A university robotics lab wants a full-size two-legged humanoid robot for its work on walking and handling, and other labs have asked for the same. I'd plan on five a year. They want legs, arms, five-fingered hands and a head that can see the floor ahead and its own hands. They'll rewire it and take it apart themselves, so ordinary hand tools have to be enough. It's a premium product: cost matters less than getting a machine they can trust and repair.

The targets are 1,700 mm tall, 65 kg and 36 driven axes, running on 48 V. It should carry 2.5 kg in each hand and reach at least 550 mm from shoulder to fingertip. It has to stand on one leg with that load and crouch to a low shelf. Floors are flat, indoors and dry. I'd like an hour of mixed work on a charge, and a battery change that takes minutes and doesn't mean dismantling the robot.

The lab brings its own two computers. The planning one is 100 x 72 x 42 mm, takes 12 V and 40 W, and needs moving air. The motion one is 100 x 64 x 24 mm, takes 12 V and 15 W, and has six CAN FD ports. The robot always works and parks under their overhead safety line, so give them two points to hook on to. The emergency stop has to cut drive power even if both computers and the battery are dead. The robot may sink after a stop, but it mustn't just drop. Processes and suppliers are up to you.

## Design

**What the weight asks of the joints**

Thirty-six axes split into six per leg, five per arm, six per hand, one waist and one neck. My mass estimate for the pieces below is 73.5 kg, over the 65 kg target, so I size the joints on that plus 5 kg of payload: 78.5 x 9.81 = 770 N.

The worst steady case is hip roll on one leg. The hips lie 164 mm from the middle, so the standing hip carries 770 x 0.164 = 126 N m. A straight arm with 2.5 kg in the palm, 530 mm out, asks 13 N m for the load. An estimated 4.2 kg arm centred about 250 mm out adds 10 N m, which makes 23 N m at the shoulder.

**Three drive sizes for 22 joints**

A planetary drive of about 10:1 is easy to push back. With a 1.4 N m motor it gives 1.4 x 10 x 0.9 = 13 N m, far below what a leg needs. Strain wave gears win. At 75% efficiency, rated and peak torques are:

- Large, 122 mm across, 80:1: 84 and 234 N m, for hip pitch and knee.
- Medium, 96 mm, 80:1: 45 and 126 N m, for waist, hip yaw and ankle pitch.
- Small, 66 mm, 100:1: 22 and 54 N m, for arms and neck. The reducer caps the peak.

Hip roll would fail at 84 N m, so it takes the large drive at 120:1: 1.4 x 120 x 0.75 = 126 N m rated, 351 peak.

Each drive has a frameless motor, a crossed roller output bearing and two encoders. Eight M5 screws at about 7 kN each hold a large output by friction to only 8 x 7,000 x 0.15 x 0.020 = 168 N m. Four 5 mm dowels at 21 mm radius therefore carry the torque: 351 / (4 x 0.021) = 4.2 kN each, or 213 MPa in shear.

**A hip held at both ends**

The order is roll, yaw, pitch. Roll first leaves its 98 mm long drive on the pelvis; yaw first would hang that drive on the moving leg. Two 8 mm arch plates, 124 mm apart, hold the roll axis between the drive and a 30 x 42 x 7 support bearing. Hip pitch and knee have support bearings too.

The whole leg hangs on the yaw bearing, which sees the 351 N m roll peak as tilt. This medium drive therefore takes the large drive's 50 x 80 x 13 bearing, good for 670 N m at rest.

**Keeping the leg's mass high**

A drive on the knee axis is simpler, but it puts its mass low on the swinging leg. I place it 190 mm above the knee and connect it by a parallelogram, so torque passes 1:1.

One rod on a 40 mm crank would have a lever of only 13.7 mm at 135 degrees of bend, and 234 / 0.0137 = 17 kN in it. Two rods halve that to 8.5 kN each, about 234 MPa in an M8 thread. The rod ends' rating must be shown to cover that, fatigue included, or they grow to M10. The crank stays 20 degrees clear of dead centre at full bend. One thread in each rod is M8 x 1 and the other M8, so turning the rod sets its length finely and both can be locked free of strain.

**An ankle with two separate pins**

A second 96 mm drive near the foot would make the shank wide and heavy there. Pitch comes from a drive 248 mm above the pitch axis, through a crank and one rod. The linkage gives at least 1.06 times the drive's torque: 47 N m rated, 133 peak.

Roll comes from a bought 500 N linear actuator in the calf. On a lever of 30 mm, about what full pitch leaves, it gives 15 N m, and 36 at peak; full roll on top of that leaves less. Its lower ball lies on the pitch axis while the foot is not rolled, so pitch then asks no stroke of it. The pitch pin runs 12 mm above the roll pin, so both pass right through one cross.

**Arms and hands**

Upper arm, forearm, palm and finger add up to 300 + 160 + 90 + 42 + 44 = 636 mm. Each finger has one self-locking worm gear motor at the knuckle, and a crossed link curls the outer joint with it. A motor in each outer joint would add eight axes, with their drivers and leads. The thumb has two motors.

**Torso, power and stopping**

The torso is a screwed aluminium box, 200 x 160 mm. A 48 V, 16 Ah pack slides out through a rear door held by four screws. The planning computer sits behind a 120 mm fan, the motion computer under the deck. A stereo camera looks 20 degrees down through the visor.

Brakes on every joint would add mass. Instead, a changeover contactor falls back without coil power and lays the motor bus on a 0.15 ohm resistor. The turning motors then brake themselves with no supply or controller. Two M6 eye bolts take the safety line.

One trunk cable runs down each limb, with a fuse before each driver board. Loops at the joints hold the length that turning takes up.

**Making five a year**

No mould or casting pattern pays at this volume. Most leg and pelvis pieces are milled from 7075, with edge holes drilled in jigs. Housings and hubs are turned, torso sheets laser-cut. Hand and head shells are sintered in PA12, with pin holes drilled afterwards. Motors, reducers, bearings, rod ends and battery are bought; the lab supplies the computers.

**Assembly and service**

Drives are built and run in first. The rear arch takes the waist drive and both hip gimbals, then the front arch closes over them. Cages, thighs and ready-built lower legs follow, then torso, head and arms.

Hip roll and knee boards lie open after four cover screws. The boards at hip pitch, shoulder pitch, arm twist and wrist need neighbouring pieces removed first.

**Check against the brief**

- Height: met, 1,706 mm with straight legs.
- Mass: missed, an estimated 73.5 kg against 65. The large roll drives, yaw bearings and forked cranks are part of what I paid for strength. The whole frame and the drive housings must together lose 8.5 kg, plus whatever the new eye bolts, posts and shoulder motors add, with their strength and stiffness worked out again. Would the lab otherwise accept 73.5 kg?
- Axes and voltage: met, 36 and 48 V.
- Reach: met, 636 mm.
- Payload: missed as a continuous load at full stretch. A straight arm needs about 23 N m against 22 rated, so full stretch is for short holds within the 54 N m peak. Slightly longer shoulder motors of 0.32 N m should cure that: 0.32 x 100 x 0.75 = 24 N m. The reducer is rated for no more, and the arm's 10 N m is an estimate, so a finished arm must be weighed and its centre of mass found first. Hooked over four fingers at the middle joints, 2.5 kg asks 24.5 / 4 x 0.042 = 0.26 N m of each 0.3 N m motor. A pinch is weaker: the thumb pad presses with 9 N, which at a friction of 0.6 lifts about 1.1 kg.
- One leg with load: hip roll is at its full rating, with no continuous reserve. At 65 kg it would need 70 x 9.81 x 0.164 = 113 N m; failing that, the roll motors must grow. Rated ankle pitch holds the weight only 47 / 770 = 61 mm from its axis, and peak torque 173 mm. Ankle roll is weaker: 15 / 770 = 19 mm rated and 47 mm at peak, less with the foot at full pitch and roll. Balance is to be tested; longer sway beyond 19 mm needs a stronger roll actuator.
- Crouch: rated knee torque on two legs covers a lever of 84 / 385 = 0.22 m. Deeper crouches use peak torque and are to be tested. With the ankle bent its full 45 degrees and the weight above it, each knee needs 385 x 0.442 x sin 45 = 120 N m. How long the motor bears that heat must be worked out first; a longer stay needs a larger one, and a stronger gear than the present one, which is rated for 118 N m.
- An hour on a charge: to be tested; 768 Wh allows a mean of 768 W.
- Battery change: four door screws and a plug; the time is to be tested.
- Computers: met, both fit with 12 V, their 55 W takes 4.6 A of the converter's 20 A, six CAN lines are wired, and the planning one has the fan's air.
- Stop: works without supply by its layout; the sinking speed is to be tested. Nothing holds the leg and arm joints afterwards. A blown fuse would cut its drive off from the resistor and let that joint drop. A diode across every drive and trunk fuse must keep that way open, and the motion computer must open the contactor when a driver board loses its supply.
- Safety line: two eye bolts, 75 kg each, so both must share the loaded robot's 78.5 kg. The line must be kept taut, since a fall on a slack one could overload them. The eye bolts must become M10, 230 kg each, in thicker posts, so that either holds the robot alone, and the line needs a shock absorber that keeps a fall's pull below 170 kg, which is all that one bears at 45 degrees when the robot tips.
- Hand tools: met for screws and set screws, though some boards are slow to reach. Missed where bearings, bushes, dowels and finger pins are pressed in, or magnets bonded. The lab needs these as ready-pressed spares, such as whole drives and fingers, which screw on. Rewiring also takes crimping pliers, since taps are spliced and fuses crimped into their leads.
- Sight of the floor and hands: to be tested with the camera's field of view. The neck can't nod, so if the view ends too high, the camera's bracket must tilt further and the visor's ports move with it.
- Cost: not costed.

One more weak spot is the plate that carries the knee's inner bearing. I estimate that it gives 0.08 mm per kN, which needs a test, and more than its 10 mm thickness if the knee runs out of line.

I haven't drawn these changes into the model below yet; the eye bolts, fuse diodes, shoulder motors, rod ends' rating and mass hold up its release.

design.py (build123d, millimetres) builds the pieces and their assembly, and ends with product, the parts list, where each made piece names the folder of its shop programs. Its other words: bodies: what moves as one, the first standing still; joins: how the copies of a body hold; joints: a tree, each at 0 in the pose drawn; loops: pins that close a linkage; couples: gears, screws, belts and cables; cables: drawn only; order: each copy with the way it comes from, and how far; show: about six seconds of the product at work; yearly: how many are made in a year; spec: the ratings, loads, sizes and flows of such a product; drives: what moves each axis; tools: tool points with their payload; balances: it walks, flies, swims or balances. Part 1 of 5:

FILE: design.py
"""A full-size research humanoid with 36 driven axes, 1700 mm and 65 kg."""
import functools
import math
from collections import defaultdict
from contextlib import contextmanager
from types import SimpleNamespace

from build123d import *

# Limb pieces are drawn for the robot's left side (+x), each about its link's joint; the robot faces -y.

# ---------------------------------------------------------------- pose, degrees
HIP_BEND, KNEE_BEND = 2, 7
ANKLE_BEND = KNEE_BEND - HIP_BEND  # the soles lie flat
ARM_SPREAD, ELBOW_BEND = 3, 60
LEFT = SimpleNamespace(name="left", s=1, twist=11, wrist=80, fingers=(10, 34, 40, 42), swing=72, thumb=50)
RIGHT = SimpleNamespace(name="right", s=-1, twist=-9, wrist=-60, fingers=(20, 24, 28, 32), swing=40, thumb=45)

# ---------------------------------------------------------------- skeleton
LEG_X = 164  # from the robot's middle to the plane of a leg
ANKLE_Z, ANKLE_RISE = 60, 12  # the ankle's roll axis, and how far its pitch axis lies above that, so that each has a pin right through the cross
SHANK, THIGH, HIP_DROP = 442, 356, 126
KNEE_DRIVE, ANKLE_DRIVE = 166, 194  # below the hip, and below the knee
CROWN = 90  # top of the arch above the hip roll axes
TORSO_Y, SHOULDER_Z, SHOULDER_X = 24, 295, 277
UPPER_ARM, TWIST_DROP, FOREARM = 300, 160, 160
GAP = 1  # between links that turn past each other
SLIP = 0.04  # taken off a pilot or a journal that slides into its seat
TIGHT, PIN_GRIP = 0.012, 0.05  # taken off a metal seat that a bearing or a pin is pressed into, and off a pin's drilled hole in PA12
H7, REAM_ROOM, LEAD_IN = 0.006, 0.6, 0.3  # a dowel's reamed hole lies so far over its size, and runs so far past a blind end; chamfer of a bored seat
PRESS, BOND = 0.02, 0.02  # a pressed dowel's seat is reamed so far under its size, and a bonded rod's so far over
BITE = 0.005  # of a set screw's tip
DRILL_POINT = 0.3  # length of a 118 degree point, as a share of the diameter
JOURNAL = 0.006  # added to a journal that a bearing is pressed on (k5), taken off one that is pushed in by hand (g6)
NIP, SHIM = 0.02, 0.3  # a crossed roller ring, bought to width, is clamped by NIP; the shim behind a rotor's rear bearing is chosen to preload both its bearings by as much

# ---------------------------------------------------------------- joint drives
# z = 0 is the mounting face; the output looks to -z, the cover to +z.
# bolts: circle and size of the output's screws; dowel: size, length, how far it reaches into the link, and radius; key: width, length and depth of its seat
# spline_pin: length of the dowels through the circular spline, and how far they reach into the motor housing; mount_pin: length of those into the link
LARGE = SimpleNamespace(
    name="Large", od=122, plate=8, pilot=2, screw=5, ties=6, window=70, flange=58, disc=3, washer=2, skirt=6, nose=10, lid=3, length=98, lid_r=52, lid_screw=4,
    roller=(50, 80, 13, 64.3, 4.9), front=(12, 21, 5), rear=(12, 21, 5), way=(5, 7), magnet=(10, 18), board=68, board_r=29.5, board_screw=2.5, posts=(60, 140, 220, 300), ribs=36, light=11,
    bolts=(40, 5), dowel=(5, 32, 4.5, 21), key=(5, 16, 3), seal=(25, 32, 4), spline_pin=(32, 8), mount_pin=16,
    size=32, ratio=80, spline=(110, 14, 100), cup=(44, 81.28, 52, 26, 40, 8), wave=(6.2, 31.4, 14, 4), gear_torque=(118, 304),
    motor=(85, 13, 24, 63, 51, 2.2), torque=(1.4, 3.9), rpm=2400,
    grams=dict(outer=156.8, inner=113.2, spline=445, cup=178, wave=267, stator=333.6, rotor=120.4))
MEDIUM = SimpleNamespace(
    name="Medium", od=96, plate=6, pilot=2, screw=4, ties=6, window=57, flange=47, disc=3, washer=1.5, skirt=5, nose=9.5, lid=3, length=85, lid_r=42, lid_screw=4,
    roller=(40, 65, 10, 52, 3.8), front=(8, 16, 5), rear=(12, 21, 5), way=(4, 7), magnet=(10, 18), board=68, board_r=29.5, board_screw=2.5, posts=(60, 140, 220, 300), ribs=28, light=8.5,
    bolts=(30, 4), dowel=(4, 26, 3.5, 16), key=(4, 12, 2.5), seal=(18, 24, 3), spline_pin=(26, 7), mount_pin=12,
    size=25, ratio=80, spline=(85, 10, 75), cup=(37, 63.5, 40, 20, 30, 8), wave=(5.2, 25.1, 11, 4), gear_torque=(63, 137),
    motor=(70, 10, 20, 51, 40, 2), torque=(0.75, 2.1), rpm=3500,
    grams=dict(outer=92.7, inner=67.3, spline=210, cup=84, wave=126, stator=193.2, rotor=71.6))
SMALL = SimpleNamespace(
    name="Small", od=66, plate=5, pilot=1.5, screw=3, ties=4, window=36, flange=30, disc=2.5, washer=1, skirt=3.5, nose=8.5, lid=2.5, length=72, lid_r=29, lid_screw=3,
    roller=(25, 41, 8, 32.7, 3), front=(4, 9, 4), rear=(8, 16, 5), way=(2.5, 4.5), magnet=(7, 13), board=48, board_r=20, board_screw=2, posts=(90, 270), ribs=0, light=0,
    bolts=(19, 3), dowel=(3, 22, 3.5, 9.5), key=None, seal=(18, 24, 3), spline_pin=(18, 5), mount_pin=10,
    size=17, ratio=100, spline=(60, 6.5, 54), cup=(32.5, 43.18, 27.2, 11, 19, 6), wave=(4.6, 18.8, 8, 3), gear_torque=(24, 54),
    motor=(50, 8, 16, 35, 26, 1.6), torque=(0.3, 0.9), rpm=3800,
    grams=dict(outer=29, inner=21, spline=75, cup=30, wave=45, stator=84.5, rotor=32.5))
DRIVES = (LARGE, MEDIUM, SMALL)
HIP_ROLL = SimpleNamespace(**{**vars(LARGE), "ratio": 120, "gear_torque": (137, 353)})
# the whole leg hangs on the hip yaw's bearing, so this medium drive has the large one's: it bears 670 N m of tilt at rest
HIP_YAW = SimpleNamespace(**{**vars(MEDIUM), "roller": LARGE.roller, "flange": LARGE.flange, "plate": 9, "pilot": 5, "window": 66, "bolts": (42, 5), "dowel": (4, 30, 4.5, 16), "mount_pin": 16})
YAW_MOUNT, YAW_SINK = 88, 5  # its mounting circle, and how far the body of its clamp disc reaches into the bearing
MOUNT_PIN_ANGLE, EFFICIENCY = 75, 0.75
CORD, GLAND, PARTING = 1.5, (2, 1), 0.2  # O-ring, width and depth of its seat, and the gap between the two housings: it is squeezed by 20%
SENSE_ROD, MAGNET_T, SENSOR_T, SENSE_GAP = 2, 2, 1, 0.8  # both magnets turn SENSE_GAP under their chips; a ring gives 60 to 95 mT there
GREASE_WALL, WALL_GAP, REGISTER = 3, 0.5, 2.5  # wall between gear and motor, its gap to the gear, and the length of the bearing plate's pilot
REGISTER_PLAY = 0.03  # taken off that pilot (H7/h6)
BOARD_T, BOARD_LIFT, COVER_T = 1.6, 3, 1.5
RIB_W, RIB_DEPTH, RIB_START = 6, 2.5, 12
PLUG_WINDOW, NOTCH_W, PLUG_HOOD = (36, 28, 6), 42, (25, 57, 58, 14, 22)  # the hood's inner and outer edge, width, depth, and the width of its opening
LEAD_HOLE, LEAD_SPAN = 6, 9  # the slot in the bearing plate, which the motor's plug passes
THERMISTOR_SOCKET, BUS_MOUTH = (-28, 11.5), (8, 7.2)  # on the leg driver board, and before the two bus sockets of the arm driver board

# ---------------------------------------------------------------- pelvis and hip
ARCH_FRONT, ARCH_REAR, ARCH_T = -60, 64, 8  # inner faces of the two plates, and the front one's thickness
ARCH_END, ARCH_SEAT, ARCH_TOP, ARCH_SLOPE = 26, 61, 80, 22
ARCH_WINDOWS = [[(130, 5), (116, 27), (106, 7)], [(113, 31), (89, 41), (100, 11)], [(92, 13), (81, 41), (64, 14)],
                [(72, 46), (32, 59), (55, 20)], [(49, 18), (25, 57), (6, 17)], [(22, 68), (2.5, 74), (2.5, 42), (7, 42)]]
BAR_W, BAR_T, BAR_PITCH = 20, 8, 10
WAIST_W, WAIST_T = 104, 21
PIVOT = (30, 42, 7)  # thin section bearing at hip roll, hip pitch and knee
PIVOT_LIP, PIVOT_SINK, PIVOT_PCD, CAP_D, CAP_T = 38, 3, 18, 40, 3
GIMBAL_FLOOR, LUG_Y, LUG_W, REAR_LUG_W = -36, 49, 52, 72  # top of the floor below the roll axis; inner faces of the lugs
CAGE_R, CAGE_IN, CAGE_OUT, CAGE_TOP_T, CAGE_TOP_W = 70, -38, 35, 13, 68
SHELL_BORE = 62  # inner radius of belly and hood
PLATE = 8

# ---------------------------------------------------------------- thigh and knee
THIGH_OUT, THIGH_STEP, POT_FLOOR, FORK_R = 52, 3, -12, 40
HOOD_EDGE, KNEE_R = 15, 38
SPOKE_POCKETS = (30, 8, 34, 6)  # round the fork plate's bearing: radius, width, angle and count
BRIDGE_Y, BRIDGE_LOW, BRIDGE_H, BRIDGE_PITCH = -49, 50, 33, 11.5
KNEE_POST, KNEE_POST_Y = (12, 31, 56), -0.5  # the cheek's post, which passes between the rods to the thigh: width, height, and its underside above the knee
KNEE_CRANK, KNEE_PIN_ANGLE, BOSS, BOSS_D = 40, 65, 2, 13
HEAD_IN, HEAD_OUT, HEAD_R, CHEEK_T = -21, 20, 34, 10
EYE_D, EYE_W, BALL_D, BALL_W, STUD_L, STUD_THREAD = 24, 9, 15.88, 12, 42, 25  # rod end M8
ROD_D, ROD_START, NUT_T, FINE_PITCH, TOMMY = 12, 28, 4, 1, 3
CLIP_D, CLIP_T, CLIP_REACH = 8, 1.2, 12  # P-clip: cable, band, and from the cable to the screw

# ---------------------------------------------------------------- shank, ankle and foot
SHANK_IN, SHANK_HALF, RING_R, RING_OUT, RING_T, ANKLE_SEAT = -25, 26, 58, 33, 11, 6
ANKLE_R, CALF_TAPER, TAPER_START, FORK_DEPTH = 15, (4.5, 7), 73, 52
CALF_WEB, CALF_RIM = (4, 9), 3.5  # the web between the rod's channel and the roll actuator's pocket, and the rim of that pocket
POST_Z, POST_D, POST_L, POST_WAY = -122, 26, 90, (13, 11)
ANKLE_CRANK, CRANK_T, CRANK_BOSS, RING_BORE = 36, 6, 6, 47
TOE_UP, TOE_DOWN, ANKLE_LEVER = 45, 50, 1.06  # degrees from the upright shank, and the least torque ratio of crank and lug between them
CROSS, LUG_PIN, LUG_R = 16, (-37, 14), 11
BUSH, ROLL_BUSH = (8, 10, 9.5, 15, 1), (10, 12, 9, 18, 1)  # bore, outside, length, flange, flange thickness
EAR_T, EAR_R, END_PLAY = 8.5, 12, 0.05
ROLL_PIN = (52, 15, 3, 0.5)  # its length, the diameter and height of its head, and the depth of its flat
# ball centres of the roll actuator, from the middle of the pitch axis. The lower one lies on that axis: roll puts no torque on the pitch drive, and pitch asks no stroke
ROLL_TOP, ROLL_LOW = (21, 4, 172), (43.5, 0, 0)
ROLL_BALL_D, ROLL_EYE, ROLL_BODY, ROLL_ROD, ROLL_STROKE = 16, (22, 5), (26, 14, 88), (8, 116), 40  # bought roll actuator
ROLL_STUD = (10, 14, 10, 2)  # each ball's neck and collar, from its centre to the collar's face, and the collar's thickness
ROLL_ARM = (8, 20)  # thickness and width of the foot bracket's arm
SOLE_T, TOE_T, HEEL_TOP, BASE_T, BASE_HALF = 3, 8, -36, 8, 33
HEEL, TOE = (38, 38), (-158, 52)  # centre and radius of each end of the foot

# ---------------------------------------------------------------- torso, neck and head
HALF_W, HALF_D, FLOOR_T, SEAM_Z, DECK_T, TOP_Z, TOP_T, SKIN = 100, 80, 8, 242, 8, 362, 5, 4
RIB_X, RIB_Y, POST_X, POST_T = 82, 54, 66, 12
CHEST_POCKET, SIDE_POCKET, POCKET_DEPTH = (29, 65), (40, 72), 2.5
FAN, FAN_T, FAN_PITCH, GRILLE_T = 120, 25, 105, 1.5
FAN_Z, GRILLE_WINDOW = (SEAM_Z + TOP_Z) / 2, [(57.5, 17), (57.5, 47), (36, 47)]
BATTERY, MAT_SINK, MAT_T, BUFFER_T = (110, 138, 166), 2, 3, 10
STRAP_T, STRAP_R, STRAP_W, STRAP_FOOT, STRAP_Y, PAD_T, SPACER, WASHER_T = 3, 4, 90, 94, -5, 3, 5, 0.5
DOOR_GAP, UNIT_X, UNIT_FOOT = 0.3, 80, (28, 86, 3)
POWER_BOARD, POWER_HOLES = (120, 96), (100, 74)
SOCKETS = {"right leg": (-33, 22), "right arm": (-15, 23.5), "neck": (-5, 23.5), "waist": (5, 23.5), "left arm": (15, 23.5), "left leg": (33, 22),
           "plus": (-45, -3), "minus": (-45, -19), "brake resistor": (52.3, -6.8), "converter": (-3, -30.2), "motion computer supply": (-17, -30.2), "planning computer": (11, -30.2),
           "motion computer": (-40.8, 11), "inertial unit": (-54.5, 11.5), "fan": (36, -42), "stop button": (-28, -42), "contactor coil": (-38, -42)}  # on the power board
FUSE_PEGS = [(SOCKETS[leg][0] + 5.45, 5.9) for leg in ("right leg", "left leg")]  # holes for the pegs of the two large fuse holders
DOOR_NOTCH = (74, 16, 42)  # middle, width and top of the two notches by which the legs' cables leave the torso
EYE_BOLT = (6, 13, 20, 36, 20)  # DIN 580 M6: thread, its length, collar, and the ring's outside and inside
STOP_Z, SWITCH_AT, BUTTON_HOLE = 288, (-40, 336), 22.3
NECK_FLANGE, NECK_D, NECK_H, COLUMN_D, COLUMN_H = 96, 76, 26, 60, 33
HEAD_ROWS = [(0, 45, -55, 44), (12, 55, -65, 58), (30, 63, -73, 70), (55, 70, -78, 80), (82, 75, -80, 86), (108, 77, -80, 88), (132, 77, -79, 87),
             (153, 73, -75, 83), (170, 65, -66, 74), (182, 52, -52, 60), (189, 35, -34, 42), (192, 16, -13, 21)]  # height, half width, face, back
HEAD_WALL, HEAD_SPLIT, VISOR_HALF, SEAM = 3, -22, 54, 0.1
EAR, EAR_RISE, EAR_RIM = ((30, 112, 24), (14, 44, 12)), 3.5, 7
CAMERA, CAMERA_Y, CAMERA_KINK, CAMERA_UP, CAMERA_TILT, BRACKET_T = (64, 22, 22), -37, 90, 35, 20, 2  # it sits CAMERA_UP above the bracket's kink and looks down
BASELINE, LENS, PORT_D, MICROPHONE = 32, (10, 7), 14, (4, 77)  # lens barrels and their ports in the visor; size and height of the microphone's

# ---------------------------------------------------------------- arms and hands
FOOT_T, FOOT_SIDE = 6, 94  # the shoulder drive's foot
ROOT_HALF, RISER_HALF, BRACKET_R = 21, 16, 22  # half widths where a link's beam meets its drive and where a bracket's meets its plate; that plate round the hub
ARM_MID, BEAM_HALF, BRACKET_PLATE, FLANGE_T = 30, 13, 8, 5  # the arm's middle lies ARM_MID behind a drive's mounting face
SLEEVE_T, RIDGE = 1, 7  # the sleeve stands off by RIDGE where it runs over the cable
ROLL_MOST, ELBOW_MOST = 120, 120  # degrees from the hanging arm
WRIST_D, WRIST_H = 40, 12
PALM_ROWS = [(1, 25, -25, 25, 2), (14, 26, -23, 24, 2.2), (30, 32, -18, 21, 2.8), (47, 38, -15, 19, 3.4), (64, 42, -14, 18, 4), (80, 43, -14, 17, 4)]  # along, half width, palm, back, fullness
KNUCKLE_Z, FINGER_PITCH, THUMB_AT, THUMB_BASE, COVER_Y = 90, 21, (31, 38), 48, 14
COVER_SEAM = 1.2, 0.6, (6, 10), (12, 73)  # the two grooves along the back's cover: width, depth, and (x, z) of their ends
PROXIMAL, DISTAL, THUMB_TIP, FINGER_HALF, FORK_HALF = 42, 44, 48, 9, 6.7
GEARBOX_HALF, GEARBOX_R, GEARBOX_L, MOTOR_L = 5, 8, 18, 33  # micro worm gear motor
DRIVE_PIN, ARM_R, ARM_T = 12, 2.2, 1.3  # the arm on its output: radius of the pin that drives the phalanx, half width and thickness
LINK_T, LINK_A, LINK_B = 1.2, (6, 20), (5.5, -58)  # the link's pins: radius, and angle from the finger's line toward its back
LINK_PLATE_T, FINGER_SHIFT = 1.5, 1  # the plate that carries the link's fixed pin; to make room for it, each finger's motor lies beside its middle
TIP_PAD, HAND_BOARD, HAND_BOARD_Y = (9, 16, 1.5), (38, 42, 17), 9  # the board's width and length, and from its origin to the edge at the wrist
BUS_SOCKET, MOTOR_SOCKETS = (10.5, 10.7), [(-10, 8.2), (-10, 13.6), (-10, -8.2), (-10, -13.6), (10, -8.2), (10, -13.6)]  # on the hand board

# ---------------------------------------------------------------- wiring
# sleeved in-line fuses, one in each lead that leaves a trunk: amps, diameter of the lead, diameter and length of the sleeve, and its distance from the splice
FUSES = {"Leg": (15, 5, 9, 22, 12), "Ankle": (15, CLIP_D, 13, 26, 0), "Arm": (5, 1.6, 4, 12, 9), "Hand": (3, 4, 7, 14, 10)}
TWIST_COIL = (6, 17, 30, 8)  # the trunk's spare turn in the elbow link: its middle beside the twist axis, its radius, its start below that joint, and its fall in a quarter turn

X, Y, Z = Vector(1, 0, 0), Vector(0, 1, 0), Vector(0, 0, 1)
UP, DOWN = (Align.CENTER, Align.CENTER, Align.MIN), (Align.CENTER, Align.CENTER, Align.MAX)
CUT, KEEP = Mode.SUBTRACT, Mode.INTERSECT


# ================================================================ drawing aids
def polar(r, angle):
    return r * math.cos(math.radians(angle)), r * math.sin(math.radians(angle))


def circle_of(r, count, z, first=0):
    return [(*polar(r, first + k * 360 / count), z) for k in range(count)]


def meet(a, ra, b, rb, side):
    """Where the circles round a and b cross, to the left (1) or the right (-1) of the line from a to b."""
    d = math.dist(a, b)
    turn = math.atan2(b[1] - a[1], b[0] - a[0]) + side * math.acos((ra * ra + d * d - rb * rb) / (2 * ra * d))
    return a[0] + ra * math.cos(turn), a[1] + ra * math.sin(turn)


def belt(*wheels):
    """The face inside a belt that runs anticlockwise round wheels (u, v, radius); a negative radius is a hollow, 0 a sharp corner."""
    pairs = list(zip(wheels, wheels[1:] + wheels[:1]))
    normals = [math.degrees(math.atan2(q - v, p - u) - math.asin(round((s - r) / math.hypot(p - u, q - v), 12))) - 90 for (u, v, r), (p, q, s) in pairs]
    edges = []
    for ((u, v, r), (p, q, s)), out, onward in zip(pairs, normals, normals[1:] + normals[:1]):
        a, b = Vector(u, v) + Vector(polar(r, out)), Vector(p, q) + Vector(polar(s, out))
        if (b - a).length > 1e-4:
            edges.append(Edge.make_line(a, b))
        if s:
            start, end = (out, onward) if s > 0 else (onward + 180, out + 180)
            edges.append(Edge.make_circle(abs(s), Plane((p, q, 0)), start % 360, end % 360))
    return Face(Wire(edges))


def blend(a, b, r):
    """The hollow of that radius that leads from one wheel of a belt to the next."""
    return *meet(a[:2], a[2] + r, b[:2], b[2] + r, -1), -r


def outline(*corners):
    """The face inside anticlockwise corners (u, v) or (u, v, fillet radius)."""
    wheels = []
    for a, b, c in zip(corners[-1:] + corners[:-1], corners, corners[1:] + corners[:1]):
        at, r = Vector(b[:2]), b[2] if len(b) > 2 else 0
        back, on = (Vector(a[:2]) - at).normalized(), (Vector(c[:2]) - at).normalized()
        centre = at + (back + on) * (r / abs(on.cross(back).Z)) if r else at
        wheels.append((centre.X, centre.Y, math.copysign(r, on.cross(back).Z)))
    return belt(*wheels)


def profile(*corners):
    """Half the section of a turned piece: corners (radius, z) or (radius, z, chamfer)."""
    points = []
    for a, b, c in zip(corners[-1:] + corners[:-1], corners, corners[1:] + corners[:1]):
        at = Vector(b[:2])
        points += [at + (Vector(n[:2]) - at).normalized() * b[2] for n in (a, c)] if len(b) > 2 else [at]
    return Face(Wire.make_polygon(points))


def turned(*corners, mode=Mode.ADD):
    revolve(Plane.XZ * profile(*corners), Axis.Z, mode=mode)


def slab(face, plane, start, end, mode=Mode.ADD):
    """Extrudes a sketch between two offsets of a plane."""
    extrude(plane.offset(start) * face, end - start, dir=plane.z_dir, mode=mode)


def disc(d, u=0, v=0):
    return Face(Wire.make_circle(d / 2, Plane((u, v, 0))))


def pad(w, h, r=0, u=0, v=0):
    return outline(*[(u + a * w / 2, v + b * h / 2, r) for a, b in ((-1, -1), (1, -1), (1, 1), (-1, 1))])


def slot(d, a, b):
    return belt((*a, d / 2), (*b, d / 2))


def rounds(points, out, d, depth, mode=CUT):
    """Holes, or with Mode.ADD bosses, that start at the points and run against out."""
    with Locations(*[Plane(p, z_dir=out).location for p in points]):
        Cylinder(d / 2, depth, align=DOWN, mode=mode)


def lead_in(point, out, d):
    """The chamfer at the mouth of a seat."""
    r = d / 2 + LEAD_IN
    with Locations(Plane(point, z_dir=out).location):
        Cone(r - 2 * LEAD_IN, r, 2 * LEAD_IN, align=DOWN, mode=CUT)


def bulge(t, n):
    return math.copysign(abs(t) ** (2 / n), t) if abs(t) > 1e-9 else 0


def oval(plane, half_u, v0, v1, n):
    """A section between an ellipse (n = 2) and a rectangle, for a loft."""
    points = [plane.from_local_coords((half_u * bulge(u, n), (v0 + v1) / 2 + (v1 - v0) / 2 * bulge(v, n))) for u, v in (polar(1, 15 * k - 97.5) for k in range(24))]
    return Wire([Edge.make_spline(points, periodic=True, parameters=list(range(25)))])


SIDE, FRONT = Plane.YZ, Plane((0, 0, 0), X, -Y)  # sketches in (y, z) offset along +x, and in (x, z) offset along -y

# ================================================================ screws; those in metal are set with medium threadlocker
PITCH = {2: 0.4, 2.5: 0.45, 3: 0.5, 4: 0.7, 5: 0.8, 6: 1, 8: 1.25}
CLEAR = {2: 2.4, 2.2: 2.6, 2.5: 2.9, 2.9: 3.4, 3: 3.4, 4: 4.5, 5: 5.5, 6: 6.6, 8: 8.4}
CAP_HEAD = {2: 3.8, 2.2: 4.2, 2.5: 4.5, 2.9: 5.6, 3: 5.5, 4: 7, 5: 8.5, 6: 10, 8: 13}
KEY = {2: 1.5, 2.2: 1.5, 2.5: 2, 2.9: 2, 3: 2.5, 4: 3, 5: 4, 6: 5, 8: 6}
LENGTHS = (4, 5, 6, 8, 10, 12, 14, 16, 20, 25, 30, 35, 40, 45, 50, 55, 60, 65, 70)
STANDARD = {"Cap": "ISO4762 M", "Flush": "ISO10642 M", "Button": "ISO7380 M", "Tapping": "TAPPING "}
SCREWS, DOWELS = {}, {}


class Screws:
    """A pattern of screws that clamps one piece to another. The points lie on the clamped piece's face, out looks away from it,
    grip reaches to the tapped face, sunk is the depth of a counterbore, and hold the most thread that may be used."""

    def __init__(self, points, out, d, grip, head="Cap", sunk=0, hold=None):
        self.points, self.out, self.d, self.grip, self.head = [Vector(p) for p in points], out, d, grip, head
        self.sunk = 0.1 if head == "Flush" else sunk
        lengths = (6.5, 9.5, 13) if head == "Tapping" else LENGTHS
        self.length = max(n for n in lengths if n <= grip - self.sunk + (hold or 2.1 * d) + 0.15)
        self.depth = math.ceil(self.length + self.sunk - grip + 1 + 2 * PITCH.get(d, 0.5))
        self.piece = f"{head} screw {'' if head == 'Tapping' else 'M'}{d}x{self.length}"
        SCREWS[self.piece] = head, d, self.length

    def below(self, depth):
        return [p - self.out * depth for p in self.points]

    def clear(self, plain=False):
        rounds(self.points, self.out, CLEAR[self.d], self.grip)
        if self.head == "Flush" and not plain:
            r = 1.12 * self.d + self.sunk
            with Locations(*[Plane(p, z_dir=self.out).location for p in self.points]):
                Cone(0, r, r, align=DOWN, mode=CUT)
        elif self.sunk and not plain:
            rounds(self.below(-20 * (self.head == "Tapping")), self.out, math.ceil(2 * CAP_HEAD[self.d] + 0.5) / 2, self.sunk + 20 * (self.head == "Tapping"))

    def tap(self, depth=None):
        rounds(self.below(self.grip), self.out, round(0.8 * self.d, 1) if self.head == "Tapping" else self.d, depth or self.depth)

    def threads(self, depth=None):
        return [thread(self.d, a, b) for a, b in zip(self.below(self.grip), self.below(self.grip + (depth or self.depth)))]


class Dowels:
    """Dowel pins across a joint. The points lie in the joint's face; the pins are pressed into the piece behind it, and stand proud along out, in the other."""

    def __init__(self, points, out, d, length, proud):
        self.points, self.out, self.d, self.length, self.proud = [Vector(p) for p in points], out, d, length, proud
        self.piece = f"Dowel {d}x{length}"
        DOWELS[self.piece] = d, length

    def holes(self, out, d, depth, pointed=False):
        """pointed: the hole is drilled in a jig, and ends in a twist drill's point."""
        rounds(self.points, out, d, depth)
        if pointed:
            with Locations(*[Plane(p - out * depth, z_dir=-out).location for p in self.points]):
                Cone(d / 2, 0, DRILL_POINT * self.d, align=(Align.CENTER, Align.CENTER, Align.MIN), mode=CUT)

    def seat(self, pointed=False):
        self.holes(self.out, self.d - PRESS, self.length - self.proud + REAM_ROOM, pointed)

    def socket(self, depth=None, pointed=False):
        self.holes(-self.out, self.d + H7, depth or self.proud + REAM_ROOM, pointed)

    def slip_seat(self):
        """For a pin that is pushed in, and locked by a set screw."""
        self.holes(self.out, self.d + H7, self.length + REAM_ROOM)

    def on(self, plane, s=1):
        return Dowels([plane.from_local_coords((p.X, s * p.Y, p.Z)) for p in self.points], plane.z_dir * self.out.Z, self.d, self.length, self.proud)


def thread(d, start, end, male=False, pitch=None):
    return {"male": male, "d": d, "pitch": pitch or PITCH[d], "from": list(start), "to": list(end)}


def make_screw(piece):
    head, d, length = SCREWS[piece]
    tip = (d / 2, -length)
    top = {"Cap": d, "Flush": 0, "Button": 0.55 * d, "Tapping": 0.82 * d}[head]
    with BuildPart() as screw:
        if head == "Flush":
            turned((0, -length), tip, (d / 2, -0.62 * d), (1.12 * d, 0), (0, 0))
        elif head == "Button":
            turned((0, -length), tip, (d / 2, 0), (0.95 * d, 0), (0.95 * d, 0.08 * d), (0.75 * d, 0.35 * d), (0.4 * d, top), (0, top))
        else:
            turned((0, -length), tip, (d / 2, 0), (CAP_HEAD[d] / 2, 0), (CAP_HEAD[d] / 2, top), (0, top))
        with BuildSketch(Plane.XY.offset(top)):
            RegularPolygon(KEY[d] / (2 if head in ("Cap", "Tapping") else 2.45), 6, major_radius=False)
        extrude(amount=-0.42 * d, mode=CUT)
    return screw.part


def make_ring(bore, outside, width):
    """A spacer, a ring magnet or, with no bore, a pin; it stands on z = 0."""
    with BuildPart() as ring:
        turned((bore / 2, 0), (outside / 2, 0, 0.2), (outside / 2, width, 0.2), (bore / 2, width))
    return ring.part


def make_nut(d, flats, height):
    with BuildPart() as nut:
        with BuildSketch():
            RegularPolygon(flats / 2, 6, major_radius=False, rotation=30)
            Circle(d / 2, mode=CUT)
        extrude(amount=height)
    return nut.part


def make_ball_race(size, outer):
    """One ring of a sealed ball bearing; the outer one is drawn with its seals."""
    d, big, width = size
    land = d + 0.32 * (big - d)
    return make_ring(land + 0.2, big, width) if outer else make_ring(d, land, width)


# ================================================================ joint drives
def lay_out(j):
    """Works out the stations along a drive's axis, and its screw patterns."""
    (bore, _, width, _, _), (_, teeth, pcd), (length, pd, _, _, out_pcd, count), (proud, *_), (_, stack, wound, *_) = j.roller, j.spline, j.cup, j.wave, j.motor
    j.face = -j.plate - GAP  # the output's face
    j.seat = width - j.pilot  # back of the crossed roller bearing
    j.cup_z = j.seat + j.disc
    j.boss = 0.084 * pd  # thickness of the flexspline's boss
    j.hub_z = j.seat - YAW_SINK * (j is HIP_YAW)  # the face on which the clamp disc lies
    j.spigot = j.cup_z + j.boss + j.washer
    j.spline_z = j.cup_z + length - teeth - proud
    j.motor_z = j.spline_z + teeth
    j.stack_z = j.motor_z + j.nose
    j.rear_z = j.stack_z + stack + 1  # the rear bearing
    j.lid_z = j.stack_z + (stack + wound) / 2 + 1 + REGISTER
    j.back = j.lid_z + j.lid - 1
    j.board_z = j.back + BOARD_LIFT
    j.magnet_z = j.board_z - SENSOR_T - SENSE_GAP - MAGNET_T
    j.rod = round(j.magnet_z + MAGNET_T - (j.spigot - j.front[2] - 9))
    j.rod_z = j.magnet_z + MAGNET_T - j.rod
    tie = 1.5 * j.screw + 0.5
    tie_length = max(n for n in LENGTHS if n <= j.motor_z + tie - j.screw - 1 - j.seat * (j is HIP_YAW))  # the hip yaw's lie behind its bearing
    j.tie = Screws(circle_of(pcd / 2, j.ties, 0, 30), -Z, j.screw, j.motor_z, sunk=j.motor_z + tie - tie_length, hold=tie)
    mount_r = (YAW_MOUNT if j is HIP_YAW else pcd) / 2
    j.mount = Screws(circle_of(mount_r, j.ties, -j.plate), -Z, j.screw, j.plate, "Flush")
    # the gear's reaction passes by four dowels from the circular spline into both housings, and by two from the gear housing into the link
    j.spline_pins = Dowels([(*polar(pcd / 2, a + 60 + k * 360 / j.ties), j.spline_z) for a in (0, 180) for k in (0, 1)], Z, j.dowel[0], j.spline_pin[0], teeth + j.spline_pin[1])
    j.mount_pins = Dowels(circle_of(mount_r, 2, 0, MOUNT_PIN_ANGLE), -Z, j.dowel[0], j.mount_pin, j.plate - 1)
    # four dowels run from the link through the hub into the flexspline, and carry the torque
    j.pins = Dowels([(*polar(j.dowel[3], a + k * 180 / count), j.face) for a in (0, 180) for k in (1, -1)], -Z, *j.dowel[:3])
    j.flex = Screws(circle_of(out_pcd / 2, count, j.spigot), Z, j.screw, j.spigot - j.hub_z, hold=(2.6 if j is HIP_YAW else 1.7) * j.screw)
    j.cover = Screws(circle_of(j.lid_r, 2, j.length, 90) if j is SMALL else circle_of(j.lid_r, 4, j.length, 45), Z, j.lid_screw, j.length - j.lid_z, sunk=j.lid_screw + 0.5)
    j.held = Screws([(*polar(j.board_r, a), j.board_z + BOARD_T) for a in j.posts], Z, j.board_screw, BOARD_T, hold=4.5)
    j.rated, j.peak = (int(min(t * j.ratio * EFFICIENCY, most)) for t, most in zip(j.torque, j.gear_torque))


def output_screws(j, grip, head="Flush"):
    """The screws that hold a link of that thickness on a drive's hub."""
    (pcd, d), room = j.bolts, j.hub_z - j.face - (j.flex.length - j.flex.grip) * (j is not HIP_YAW) - 0.3
    return Screws(circle_of(pcd / 2, j.cup[5], j.face - grip), -Z, d, grip, head, hold=min(room, 2.5 * d))


def rear_screws(grip, head):
    """The screws that hold a small drive by its back, through a flange, the cover and the bearing plate."""
    return Screws([(*polar(SMALL.lid_r, a), SMALL.length + grip) for a in (30, 150, 210, 330)], Z, 4, grip + SMALL.length - SMALL.lid_z, head, hold=9)


for size in (*DRIVES, HIP_ROLL, HIP_YAW):
    lay_out(size)
REAR = rear_screws(FLANGE_T, "Cap")
# these locate a cover that carries load, and what is screwed to it, on the motor housing
REAR_PINS = Dowels(circle_of(SMALL.lid_r, 2, SMALL.lid_z), Z, 3, 20, SMALL.length - SMALL.lid_z + 4)
PIVOT_PINS = Dowels(circle_of(LARGE.lid_r, 2, LARGE.lid_z, 90), Z, 4, 20, LARGE.length - LARGE.lid_z - 0.5)
YAW_OUTPUT = output_screws(HIP_YAW, CAGE_TOP_T)
PLUG_HOOD_SCREWS = Screws([(*polar(MEDIUM.lid_r, a), MEDIUM.length + 2) for a in (35, -35)], Z, 3, 2, "Button")


def on(plane, screws):
    """The same screws as a link sees them, whose drive sits on that plane."""
    return Screws([plane.from_local_coords(p) for p in screws.points], plane.z_dir * screws.out.Z, screws.d, screws.grip, screws.head, screws.sunk, screws.length + screws.sunk - screws.grip)


def cut_drive_seat(j, plane=Plane.XY, s=1):
    """What a link needs to carry a drive: a window for the hub, a pilot for the bearing, dowel holes and screw holes.
    Both legs have the same drives, so s = -1, for a link that is mirrored, moves the dowel holes over."""
    rounds([plane.origin], plane.z_dir, j.window, j.plate)
    rounds([plane.origin], plane.z_dir, j.roller[1], j.pilot)
    lead_in(plane.origin, plane.z_dir, j.roller[1])
    j.mount_pins.on(plane, s).socket(j.plate)
    on(plane, j.mount).clear()


def cut_output_seat(j, screws, plane=Plane.XY):
    """What a link needs to sit on a drive's hub: a pilot bore, dowel holes and screw holes."""
    rounds([plane.from_local_coords((0, 0, j.face))], plane.z_dir, j.cup[3], screws.grip)
    j.pins.on(plane).socket()
    on(plane, screws).clear()


def cut_ribs(j, start, end):
    if j.ribs:
        with BuildSketch(Plane.XY.offset(start)) as flutes:
            with PolarLocations(j.od / 2 - RIB_DEPTH + RIB_W / 2, j.ribs, start_angle=180 / j.ribs):
                Circle(RIB_W / 2)
        extrude(flutes.sketch, end - start, mode=CUT)


def make_gear_housing(j):
    r, seat, room, end = j.od / 2, j.spline[0] / 2, j.cup[1] / 2 + 1.2, j.spline_z + j.skirt
    bore = [(j.window / 2, j.spline_z, 0.3)] if j is HIP_YAW else [(room, j.spline_z, 0.3), (room, j.cup_z - 0.6), (j.window / 2, j.cup_z - 0.6)]
    with BuildPart() as housing:
        turned((j.roller[1] / 2, 0, 0.3), (r, 0, 0.5), (r, end, 0.3), (seat + GLAND[0], end), (seat + GLAND[0], end - GLAND[1]), (seat, end - GLAND[1]), (seat, j.spline_z),
               *bore, (j.window / 2, j.seat - NIP), (j.roller[1] / 2, j.seat - NIP))
        if j is LARGE:
            cut_ribs(j, RIB_START, end)
        j.tie.clear()
        j.mount.tap()
        j.spline_pins.seat()
        j.mount_pins.seat()
        if j.light:  # lightening holes under the circular spline, but for the two behind the link's dowels
            holes = [(*polar(seat - j.light / 2 - 0.5, a), j.spline_z) for a in range(15, 360, 30) if a % 180 != MOUNT_PIN_ANGLE]
            rounds(holes, Z, j.light, j.spline_z - 4 - j.seat * (j is HIP_YAW))
    return housing.part


def make_motor_housing(j):
    """Its wall and the shaft seal in it keep the gear's grease from the motor."""
    r, stator, start, wall = j.od / 2, j.motor[0] / 2 + 0.025, j.spline_z + j.skirt + PARTING, j.motor_z + WALL_GAP
    register, room, seal = (j.motor[0] + 1) / 2, stator - j.motor[5] + 0.6, j.seal[1] / 2
    with BuildPart() as housing:
        turned((j.spline[0] / 2, start, 0.3), (r, start, 0.3), (r, j.lid_z, 0.3), (register, j.lid_z, 0.3), (register, j.lid_z - REGISTER - 0.3), (stator, j.lid_z - REGISTER - 0.3, 0.2), (stator, j.stack_z),
               (room, j.stack_z), (room, wall + GREASE_WALL), (seal, wall + GREASE_WALL, 0.3), (seal, wall), (room, wall), (room, j.motor_z), (j.spline[0] / 2, j.motor_z))
        cut_ribs(j, start, j.lid_z)
        j.tie.tap()
        j.spline_pins.socket()
        j.cover.tap()
        if j is SMALL:
            REAR.tap()
            REAR_PINS.seat()
        if j is LARGE:
            PIVOT_PINS.seat()
    return housing.part


def make_output_hub(j):
    pilot, journal, (_, seat, width) = (j.cup[3] - SLIP) / 2, j.roller[0] / 2, j.front
    floor, seat = j.spigot - width, seat - TIGHT
    with BuildPart() as hub:
        turned((0, j.face - 2), (pilot, j.face - 2, 0.5), (pilot, j.face), (j.flange / 2, j.face, 0.5), (j.flange / 2, NIP - j.pilot, 0.3), (journal, NIP - j.pilot), (journal, j.hub_z, 0.5),
               (pilot, j.hub_z), (pilot, j.spigot, 0.3), (seat / 2, j.spigot, 0.3), (seat / 2, floor), (seat / 2 - 1, floor), (seat / 2 - 1, floor - 1), (0, floor - 1))
        rounds([(0, 0, floor - 1)], Z, SENSE_ROD + BOND, floor - 1 - j.rod_z)
        rounds([(0, 0, j.rod_z)], Z, SENSE_ROD - 0.2, 1.5)  # the rod stops on this step
        j.pins.seat()
        j.flex.tap(j.hub_z - j.face)
        if j is HIP_YAW:
            YAW_OUTPUT.tap(j.hub_z - j.face)
    return hub.part


def flex_ring(j, d, thickness, pins=()):
    with BuildPart() as ring:
        with BuildSketch():
            Circle(d / 2)
            Circle(j.cup[3] / 2 + 0.15, mode=CUT)
            with PolarLocations(j.cup[4] / 2, j.cup[5]):
                Circle(CLEAR[j.screw] / 2, mode=CUT)
            for p in pins:
                add(disc(CLEAR[j.pins.d], p.X, p.Y), mode=CUT)
        extrude(amount=thickness)
    return ring.part


def make_clamp_disc(j):
    return flex_ring(j, j.flange, j.disc, j.pins.points)


def make_yaw_clamp_disc():
    """The flexspline's boss is too small to back it over the large bearing, so it has a thick body inside the ring, and a short lip on it. The dowels fit it closely."""
    j = HIP_YAW
    bore, body = j.cup[3] / 2 + 0.15, (j.roller[0] - SLIP) / 2
    with BuildPart() as clamp:
        turned((bore, -YAW_SINK, 0.3), (body, -YAW_SINK, 0.5), (body, 0, 0.3), (j.flange / 2, 0, 0.3), (j.flange / 2, j.disc, 0.3), (bore, j.disc))
        rounds(circle_of(j.cup[4] / 2, j.cup[5], j.disc), Z, CLEAR[j.screw], j.disc + YAW_SINK)
        rounds([(p.X, p.Y, j.disc) for p in j.pins.points], Z, j.pins.d + H7, j.disc + YAW_SINK)
    return clamp.part


def make_cup_washer(j):
    return flex_ring(j, j.cup[2], j.washer)


def set_screw_z(j):
    return j.spline_z - j.wave[0] / 2


def key_ends(j):
    """The centres of the key's round ends, along the shaft."""
    width, length, _ = j.key
    return j.spline_z + 1 + width / 2, j.spline_z + 1 + length - width / 2


def key_outline(j):
    """The key lies opposite the set screw; (y, z)."""
    return slot(j.key[0], *[(0, z) for z in key_ends(j)])


def key_floor(j):
    return j.key[2] - j.wave[2] / 2


def make_key(j):
    with BuildPart() as key:
        slab(key_outline(j), SIDE, key_floor(j) - j.key[0], key_floor(j))
    return key.part


def make_rotor_shaft(j):
    """It slides into the front bearing; the rear one is pressed on."""
    width, front, rear, neck, drum = j.front[2], j.front[0] - JOURNAL, (j.rear[0] + JOURNAL) / 2, (j.wave[2] - 0.01) / 2, (j.motor[4] - SLIP) / 2
    start, shoulder, end, ring = j.spigot - width, j.motor_z + j.wave[0], j.magnet_z + MAGNET_T, (j.magnet[0] - SLIP) / 2
    step = [(front / 2 + 0.75, j.spigot), (front / 2 + 0.75, j.spigot + 1), (neck, j.spigot + 1, 0.4)] if j is SMALL else [(neck, j.spigot, 0.3)]
    (narrow, wide), widens = (d / 2 for d in j.way), shoulder - 2 if j.key else start + 18
    with BuildPart() as shaft:
        turned((narrow, start), (front / 2, start, 0.3), (front / 2, j.spigot), *step, (neck, shoulder), (drum + 1.5, shoulder), (drum + 1.5, j.stack_z - 2), (drum, j.stack_z - 2),
               (drum, j.rear_z - 1, 0.5), (rear + 1.2, j.rear_z - 1), (rear + 1.2, j.rear_z), (rear, j.rear_z), (rear, j.magnet_z, 0.2), (ring, j.magnet_z), (ring, end, 0.3),
               (wide, end), (wide, widens), (narrow, widens))
        slab(pad(4, 2 * neck, 0, neck + 1.5), Plane.XY, j.spigot, j.spline_z, CUT)  # flat for the set screw
        if j.key:
            slab(key_outline(j), SIDE, -j.wave[2], key_floor(j), CUT)
            rounds(circle_of((drum + j.wave[1] / 2) / 2 - 3, 6, j.rear_z), Z, 9 if j is LARGE else 6.5, j.rear_z - shoulder)
    return shaft.part


def make_bearing_plate(j):
    seat, width, pilot, face = j.rear[1] + JOURNAL, j.rear[2] + SHIM, (j.motor[0] + 1 - REGISTER_PLAY) / 2, j.lid_z - REGISTER
    with BuildPart() as plate:
        turned((seat / 2, j.rear_z, 0.3), (seat / 2 + 2.5, j.rear_z, 0.3), (seat / 2 + 2.5, face), (pilot, face, 0.3), (pilot, j.lid_z), (j.od / 2, j.lid_z),
               (j.od / 2, j.back), (seat / 2 - 1, j.back), (seat / 2 - 1, j.rear_z + width), (seat / 2, j.rear_z + width))
        rounds(j.held.below(BOARD_T), Z, 2.2 * j.board_screw, BOARD_LIFT, Mode.ADD)
        j.held.tap(j.board_z - face)
        j.cover.clear(plain=True)
        slab(grommet_hole("Lead", -j.motor[3] / 2), Plane.XY, face, j.back, CUT)  # phase and thermistor leads
        if j is SMALL:
            REAR.clear()
            REAR_PINS.socket()
        if j is LARGE:
            PIVOT_PINS.socket()
    return plate.part


def make_shim(j):
    """It lies on the outer ring of the rotor's rear bearing."""
    with BuildPart() as shim:
        with BuildSketch():
            Circle(j.rear[1] / 2 - 0.05)
            Circle(j.rear[1] / 2 - 1, mode=CUT)
        extrude(amount=SHIM)
    return shim.part


def notch_start(j):
    """The notch in a cover reaches from the rim to the raised field, and bares the mouths of the supply and CAN sockets."""
    return j.od / 4


def make_cover(j, pivot=False):
    """The cover over the driver board. The cables leave a small one by its middle, the others by a notch in the rim."""
    r, room, top = j.od / 2, j.lid_r - 4.75 if j is not SMALL else j.board / 2 + 1, j.length
    with BuildPart() as cover:
        if pivot:
            stub, journal = top + GAP + PLATE, (PIVOT[0] + JOURNAL) / 2
            turned((room, j.back), (r, j.back, 0.3), (r, top, 3), (journal, top), (journal, stub, 0.5), (10, stub, 1), (10, top + 2), (0, top + 2), (0, top - 2), (room, top - 2))
            PIVOT_PINS.socket(top - j.lid_z)
        elif j is SMALL:
            turned((room, j.back), (r, j.back, 0.3), (r, top, 0.5), (0, top), (0, top - COVER_T), (room, top - COVER_T))
            slab(pad(*PLUG_WINDOW), Plane.XY, j.back, top, CUT)  # both sockets lie open to a finger
            REAR_PINS.socket()
        else:
            turned((room, j.back), (r, j.back, 0.3), (r, top, 4 if j is LARGE else 2), (0, top), (0, top - COVER_T), (room, top - COVER_T))
            slab(pad(0.48 * j.od, 0.42 * j.od, 4), Plane.XY, top, top + 1.5)  # raised field for the type plate
        if j is SMALL:
            REAR.clear()
        else:
            slab(pad(2 * (r - notch_start(j)), NOTCH_W, 3.5, r), Plane.XY, j.back, top, CUT)
        if j is MEDIUM:
            PLUG_HOOD_SCREWS.tap()
        j.cover.clear()
    return cover.part


def make_plug_hood():
    """It guards the plugs in the rim of an ankle drive, and goes on over their leads."""
    (inner, outer, width, depth, opening), top, t = PLUG_HOOD, MEDIUM.length, PLUG_HOOD_SCREWS.grip
    middle = (inner + outer) / 2
    with BuildPart() as hood:
        slab(pad(outer - inner, width, 3, middle), Plane.XY, top - depth, top + t)
        slab(disc(MEDIUM.od + 0.6), Plane.XY, top - depth, top, CUT)
        slab(pad(outer - inner, width - 2 * t, 1, middle - t), Plane.XY, top - depth, top, CUT)
        slab(pad(outer - inner, opening, 3, middle - t), Plane.XY, top, top + t, CUT)
        PLUG_HOOD_SCREWS.clear()
    return hood.part


def make_driver_board(j):
    with BuildPart() as board:
        with BuildSketch():
            Circle(j.board / 2)
            with Locations(*[polar(j.board_r, a) for a in j.posts]):
                Circle(j.board_screw / 2 + 0.1, mode=CUT)
            with Locations((-j.board / 2, 0)):  # the motor's leads come up here
                RectangleRounded(j.board / 4, 11, 1.5, mode=CUT)
        extrude(amount=BOARD_T)
    return board.part


def make_roller_ring(j, outer):
    """One ring of the crossed roller bearing; the rollers are drawn as a ridge on the inner one."""
    bore, outside, width, pitch, roller = j.roller
    p, h, mid = pitch / 2, 0.707 * roller, width / 2
    with BuildPart() as ring:
        if outer:
            turned((p + 0.25, 0), (outside / 2, 0, 0.4), (outside / 2, width, 0.4), (p + 0.25, width), (p + 0.25, mid + h), (p + 0.25 + h, mid), (p + 0.25, mid - h))
        else:
            turned((bore / 2, 0, 0.4), (p - 0.25, 0), (p - 0.25, mid - h + 0.25), (p + h - 0.25, mid), (p - 0.25, mid + h - 0.25), (p - 0.25, width), (bore / 2, width, 0.4))
    return ring.part


def make_circular_spline(j):
    outside, width, pcd = j.spline
    with BuildPart() as ring:
        turned((0.501 * j.cup[1], j.spline_z), (outside / 2 - 0.01, j.spline_z, 0.5), (outside / 2 - 0.01, j.motor_z, 0.5), (0.501 * j.cup[1], j.motor_z))
        pinned = [p + Z * width for p in j.spline_pins.points]
        rounds([p for p in circle_of(pcd / 2, 12, j.motor_z) if Vector(p) not in pinned], Z, j.screw + 0.5, width)
        j.spline_pins.socket(width)
    return ring.part


def make_flexspline(j):
    _, pd, boss, bore, pcd, count = j.cup
    r, t, low = 0.4965 * pd, 0.012 * pd, j.cup_z
    with BuildPart() as cup:
        turned((bore / 2, low), (boss / 2, low), (boss / 2, low + t / 2), (r, low + t / 2, 3.5 * t), (r, j.motor_z), (r - 1.5 * t, j.motor_z),
               (r - 1.5 * t, low + 1.5 * t, 3 * t), (boss / 2, low + 1.5 * t), (boss / 2, low + j.boss), (bore / 2, low + j.boss))
        rounds(circle_of(pcd / 2, count, low + j.boss), Z, j.screw + 0.5, j.boss)
        rounds([(p.X, p.Y, low + j.boss) for p in j.pins.points], Z, j.pins.d + H7, j.boss)
    return cup.part


def make_wave_generator(j):
    """The set screw sits in its front hub; the shaft seal runs on the rear one."""
    proud, hub, bore, screw = j.wave
    r, balls, top, land = 0.475 * j.cup[1], 0.41 * j.cup[1], j.motor_z - 0.3, j.seal[0] / 2
    with BuildPart() as plug:
        turned((bore / 2, j.spline_z - proud), (hub / 2, j.spline_z - proud), (hub / 2, j.spline_z), (r, j.spline_z), (r, top), (balls + 1.5, top), (balls + 1.5, top - 1), (balls - 1.5, top - 1),
               (balls - 1.5, top), (land, top), (land, j.motor_z + proud, 0.5), (bore / 2, j.motor_z + proud))
        rounds([(hub / 2, 0, set_screw_z(j))], X, screw, hub / 2)
        if j.key:
            depth = j.key[0] - key_floor(j) + 0.3
            slab(pad(depth, j.key[0], 0, -depth / 2), Plane.XY, j.spline_z - proud, j.motor_z + proud, CUT)
    return plug.part


def make_shaft_seal(j):
    bore, outside, width = j.seal
    a, b = bore / 2, outside / 2
    with BuildPart() as seal:
        turned((a, 0.5), (a + 1.5, width - 1), (b - 1, width - 1), (b - 1, 0), (b, 0, 0.2), (b, width), (a + 1, width), (a, 1.2))
    return seal.part


def make_stator(j):
    outside, stack, wound, bore, _, rim = j.motor
    tall, a, b = (wound - stack) / 2, j.stack_z, j.stack_z + stack
    inner, outer = bore / 2 + 1.3, outside / 2 - rim
    with BuildPart() as stator:
        turned((bore / 2, a), (inner, a), (inner, a - tall, 1.2), (outer, a - tall, 1.2), (outer, a), (outside / 2, a),
               (outside / 2, b), (outer, b), (outer, b + tall, 1.2), (inner, b + tall, 1.2), (inner, b), (bore / 2, b))
    return stator.part


def make_rotor(j):
    return make_ring(j.motor[4], j.motor[3] - 1.2, j.motor[1] + 4)


def make_o_ring(j):
    with BuildPart() as ring:
        with BuildSketch(Plane.XZ), Locations(((j.spline[0] + CORD) / 2, 0)):
            RegularPolygon(CORD / 2, 8)  # the cord's round section
        revolve()
    return ring.part


def make_set_screw(d):
    with BuildPart() as screw:
        turned((0, -d - 1), (d / 2, -d - 1, 0.1 * d), (d / 2, 0), (d / 4, 0), (d / 4, -d / 2), (0, -d / 2))
    return screw.part


# ================================================================ pelvis: origin midway between the hip roll axes
WAIST = Plane((0, 0, CROWN - MEDIUM.plate), X, -Z)
ROLL_SEATS = [Plane((s * LEG_X, ARCH_REAR + HIP_ROLL.plate, 0), -s * X, Y) for s in (1, -1)]
BARS = [(s * x, z, -s * tilt) for s in (1, -1) for x, z, tilt in ((93, 49, ARCH_SLOPE), (77, 7, 0))]  # x, z and slope of each cross bar

ARCH_HOLES = [(x + k * polar(BAR_PITCH / 2, a)[0], z + k * polar(BAR_PITCH / 2, a)[1]) for x, z, a in BARS for k in (1, -1)]
CROWN_HOLES = [(s * x, z) for s in (1, -1) for x, z in ((26, 78), (36, 74))]
ARCH_FRONT_SCREWS, WAIST_FRONT_SCREWS = (Screws([(x, ARCH_FRONT - ARCH_T, z) for x, z in holes], -Y, 4, ARCH_T, "Button") for holes in (ARCH_HOLES, CROWN_HOLES))
ARCH_REAR_SCREWS, WAIST_REAR_SCREWS = (Screws([(x, ARCH_REAR + HIP_ROLL.plate, z) for x, z in holes], Y, 4, HIP_ROLL.plate, "Button") for holes in (ARCH_HOLES, CROWN_HOLES))
# dowels in the ends of the upper bars set the two arches' bores in line
ARCH_PINS = [Dowels([(x, y, z) for x, z, slope in BARS if slope], out, 3, 14, 7.5) for y, out in ((ARCH_FRONT, -Y), (ARCH_REAR, Y))]
IMU, IMU_Z = (30, 9, 13), 9
IMU_SCREWS = Screws([(x, ARCH_FRONT - ARCH_T, IMU_Z) for x in (-9, 0, 9)], -Y, 2.5, ARCH_T, "Button", hold=4)
CLIP_GRIP = 2 * CLIP_T + 0.2
BAR_CLIP = Screws([(0, ARCH_REAR - 20, -BAR_T / 2 - CLIP_GRIP)], -Z, 4, CLIP_GRIP, "Button", hold=BAR_T)
CAP_L = PIVOT_SINK + 2 * GAP + PIVOT[2]  # a pivot cap's journal
CAP_SCREWS = Screws(circle_of(PIVOT_PCD / 2, 4, CAP_L + CAP_T - PIVOT_SINK), Z, 4, CAP_L + CAP_T, sunk=4.5, hold=6)


def cut_pivot_bearing(plane, thickness):
    """The seat of a support bearing, in the link that lies GAP outside that plane."""
    outside = plane.from_local_coords((0, 0, GAP + thickness))
    rounds([outside], plane.z_dir, PIVOT_LIP, thickness)
    rounds([outside], plane.z_dir, PIVOT[1] - TIGHT, thickness - 1)
    lead_in(outside, plane.z_dir, PIVOT[1] - TIGHT)


def cut_pivot_socket(plane, depth=None):
    """The recess and threads for a pivot cap, in the face that lies on that plane."""
    rounds([plane.origin], plane.z_dir, PIVOT[0], PIVOT_SINK)
    on(plane, CAP_SCREWS).tap(depth)


def make_pivot_cap():
    r, top = (PIVOT[0] - JOURNAL) / 2, CAP_L - PIVOT_SINK
    with BuildPart() as cap:
        turned((0, -PIVOT_SINK), (r, -PIVOT_SINK, 0.5), (r, top), (r + 1.7, top), (r + 1.7, top + 0.6), (CAP_D / 2, top + 0.6), (CAP_D / 2, top + CAP_T, 0.6), (0, top + CAP_T))
        CAP_SCREWS.clear()
    return cap.part


def cut_arch(end_r, flat, hollow, start, end, windows):
    with BuildSketch(FRONT.offset(-end)) as arch:
        add(belt((-LEG_X, 0, end_r), (-flat, -hollow, -hollow), (flat, -hollow, -hollow), (LEG_X, 0, end_r), (0, CROWN - ARCH_TOP, ARCH_TOP)))
        for window in windows:
            for s in (1, -1):
                add(outline(*[(s * x, z, 2.1) for x, z in window[::s]]), mode=CUT)
    extrude(arch.sketch, end - start, dir=-Y)


def make_front_arch():
    with BuildPart() as arch:
        cut_arch(ARCH_END, 60, 150, ARCH_FRONT - ARCH_T, ARCH_FRONT, ARCH_WINDOWS)
        ARCH_PINS[0].socket(ARCH_T)
        for s in (1, -1):
            cut_pivot_bearing(Plane((s * LEG_X, ARCH_FRONT + GAP, 0), X, -Y), ARCH_T)
        for screws in (ARCH_FRONT_SCREWS, WAIST_FRONT_SCREWS, IMU_SCREWS):
            screws.clear()
    return arch.part


def make_rear_arch():
    with BuildPart() as arch:
        cut_arch(ARCH_SEAT, 68, 40, ARCH_REAR, ARCH_REAR + HIP_ROLL.plate, ARCH_WINDOWS[1:])
        ARCH_PINS[1].socket(HIP_ROLL.plate)
        for seat in ROLL_SEATS:
            cut_drive_seat(HIP_ROLL, seat)
        ARCH_REAR_SCREWS.clear()
        WAIST_REAR_SCREWS.clear()
    return arch.part


def make_waist_plate():
    with BuildPart() as plate:
        slab(pad(WAIST_W, ARCH_REAR - ARCH_FRONT, 3, 0, (ARCH_REAR + ARCH_FRONT) / 2), Plane.XY, CROWN - WAIST_T, CROWN)
        rounds([(0, 0, CROWN - WAIST_T)], -Z, MEDIUM.od + 1, WAIST_T - MEDIUM.plate)
        cut_drive_seat(MEDIUM, WAIST)
        WAIST_FRONT_SCREWS.tap()
        WAIST_REAR_SCREWS.tap()
    return plate.part


def make_cross_bar():
    with BuildPart() as bar:
        slab(pad(BAR_W, ARCH_REAR - ARCH_FRONT, 0, 0, (ARCH_REAR + ARCH_FRONT) / 2), Plane.XY, -BAR_T / 2, BAR_T / 2)
        slab(slot(10, (0, ARCH_FRONT + 24), (0, ARCH_REAR - 34)), Plane.XY, -BAR_T / 2, BAR_T / 2, CUT)
        BAR_CLIP.tap(BAR_T)
        for y, out, screws in ((ARCH_FRONT, -Y, ARCH_FRONT_SCREWS), (ARCH_REAR, Y, ARCH_REAR_SCREWS)):
            rounds([(k * BAR_PITCH / 2, y, 0) for k in (1, -1)], out, screws.d, screws.depth)
        for pins in ARCH_PINS:
            Dowels([(0, pins.points[0].Y, 0)], pins.out, pins.d, pins.length, pins.proud).seat(pointed=True)
    return bar.part


def make_cable_clip():
    """The screw lies on the z axis, and the cable runs along y beside it."""
    r = CLIP_D / 2 + CLIP_T
    with BuildPart() as clip:
        with BuildSketch(FRONT):
            add([disc(2 * r, CLIP_REACH, r), pad(CLIP_REACH + 5, CLIP_GRIP, 0, (CLIP_REACH - 5) / 2, CLIP_GRIP / 2)])
            add(disc(CLIP_D, CLIP_REACH, r), mode=CUT)
        extrude(amount=5, both=True)
        rounds([(0, 0, CLIP_GRIP)], Z, 4.4, CLIP_GRIP)
    return clip.part


def make_inertial_unit():
    with BuildPart() as unit:
        slab(pad(IMU[0], IMU[2], 2, 0, IMU_Z), FRONT, -ARCH_FRONT - IMU[1], -ARCH_FRONT)
        IMU_SCREWS.tap()
    return unit.part
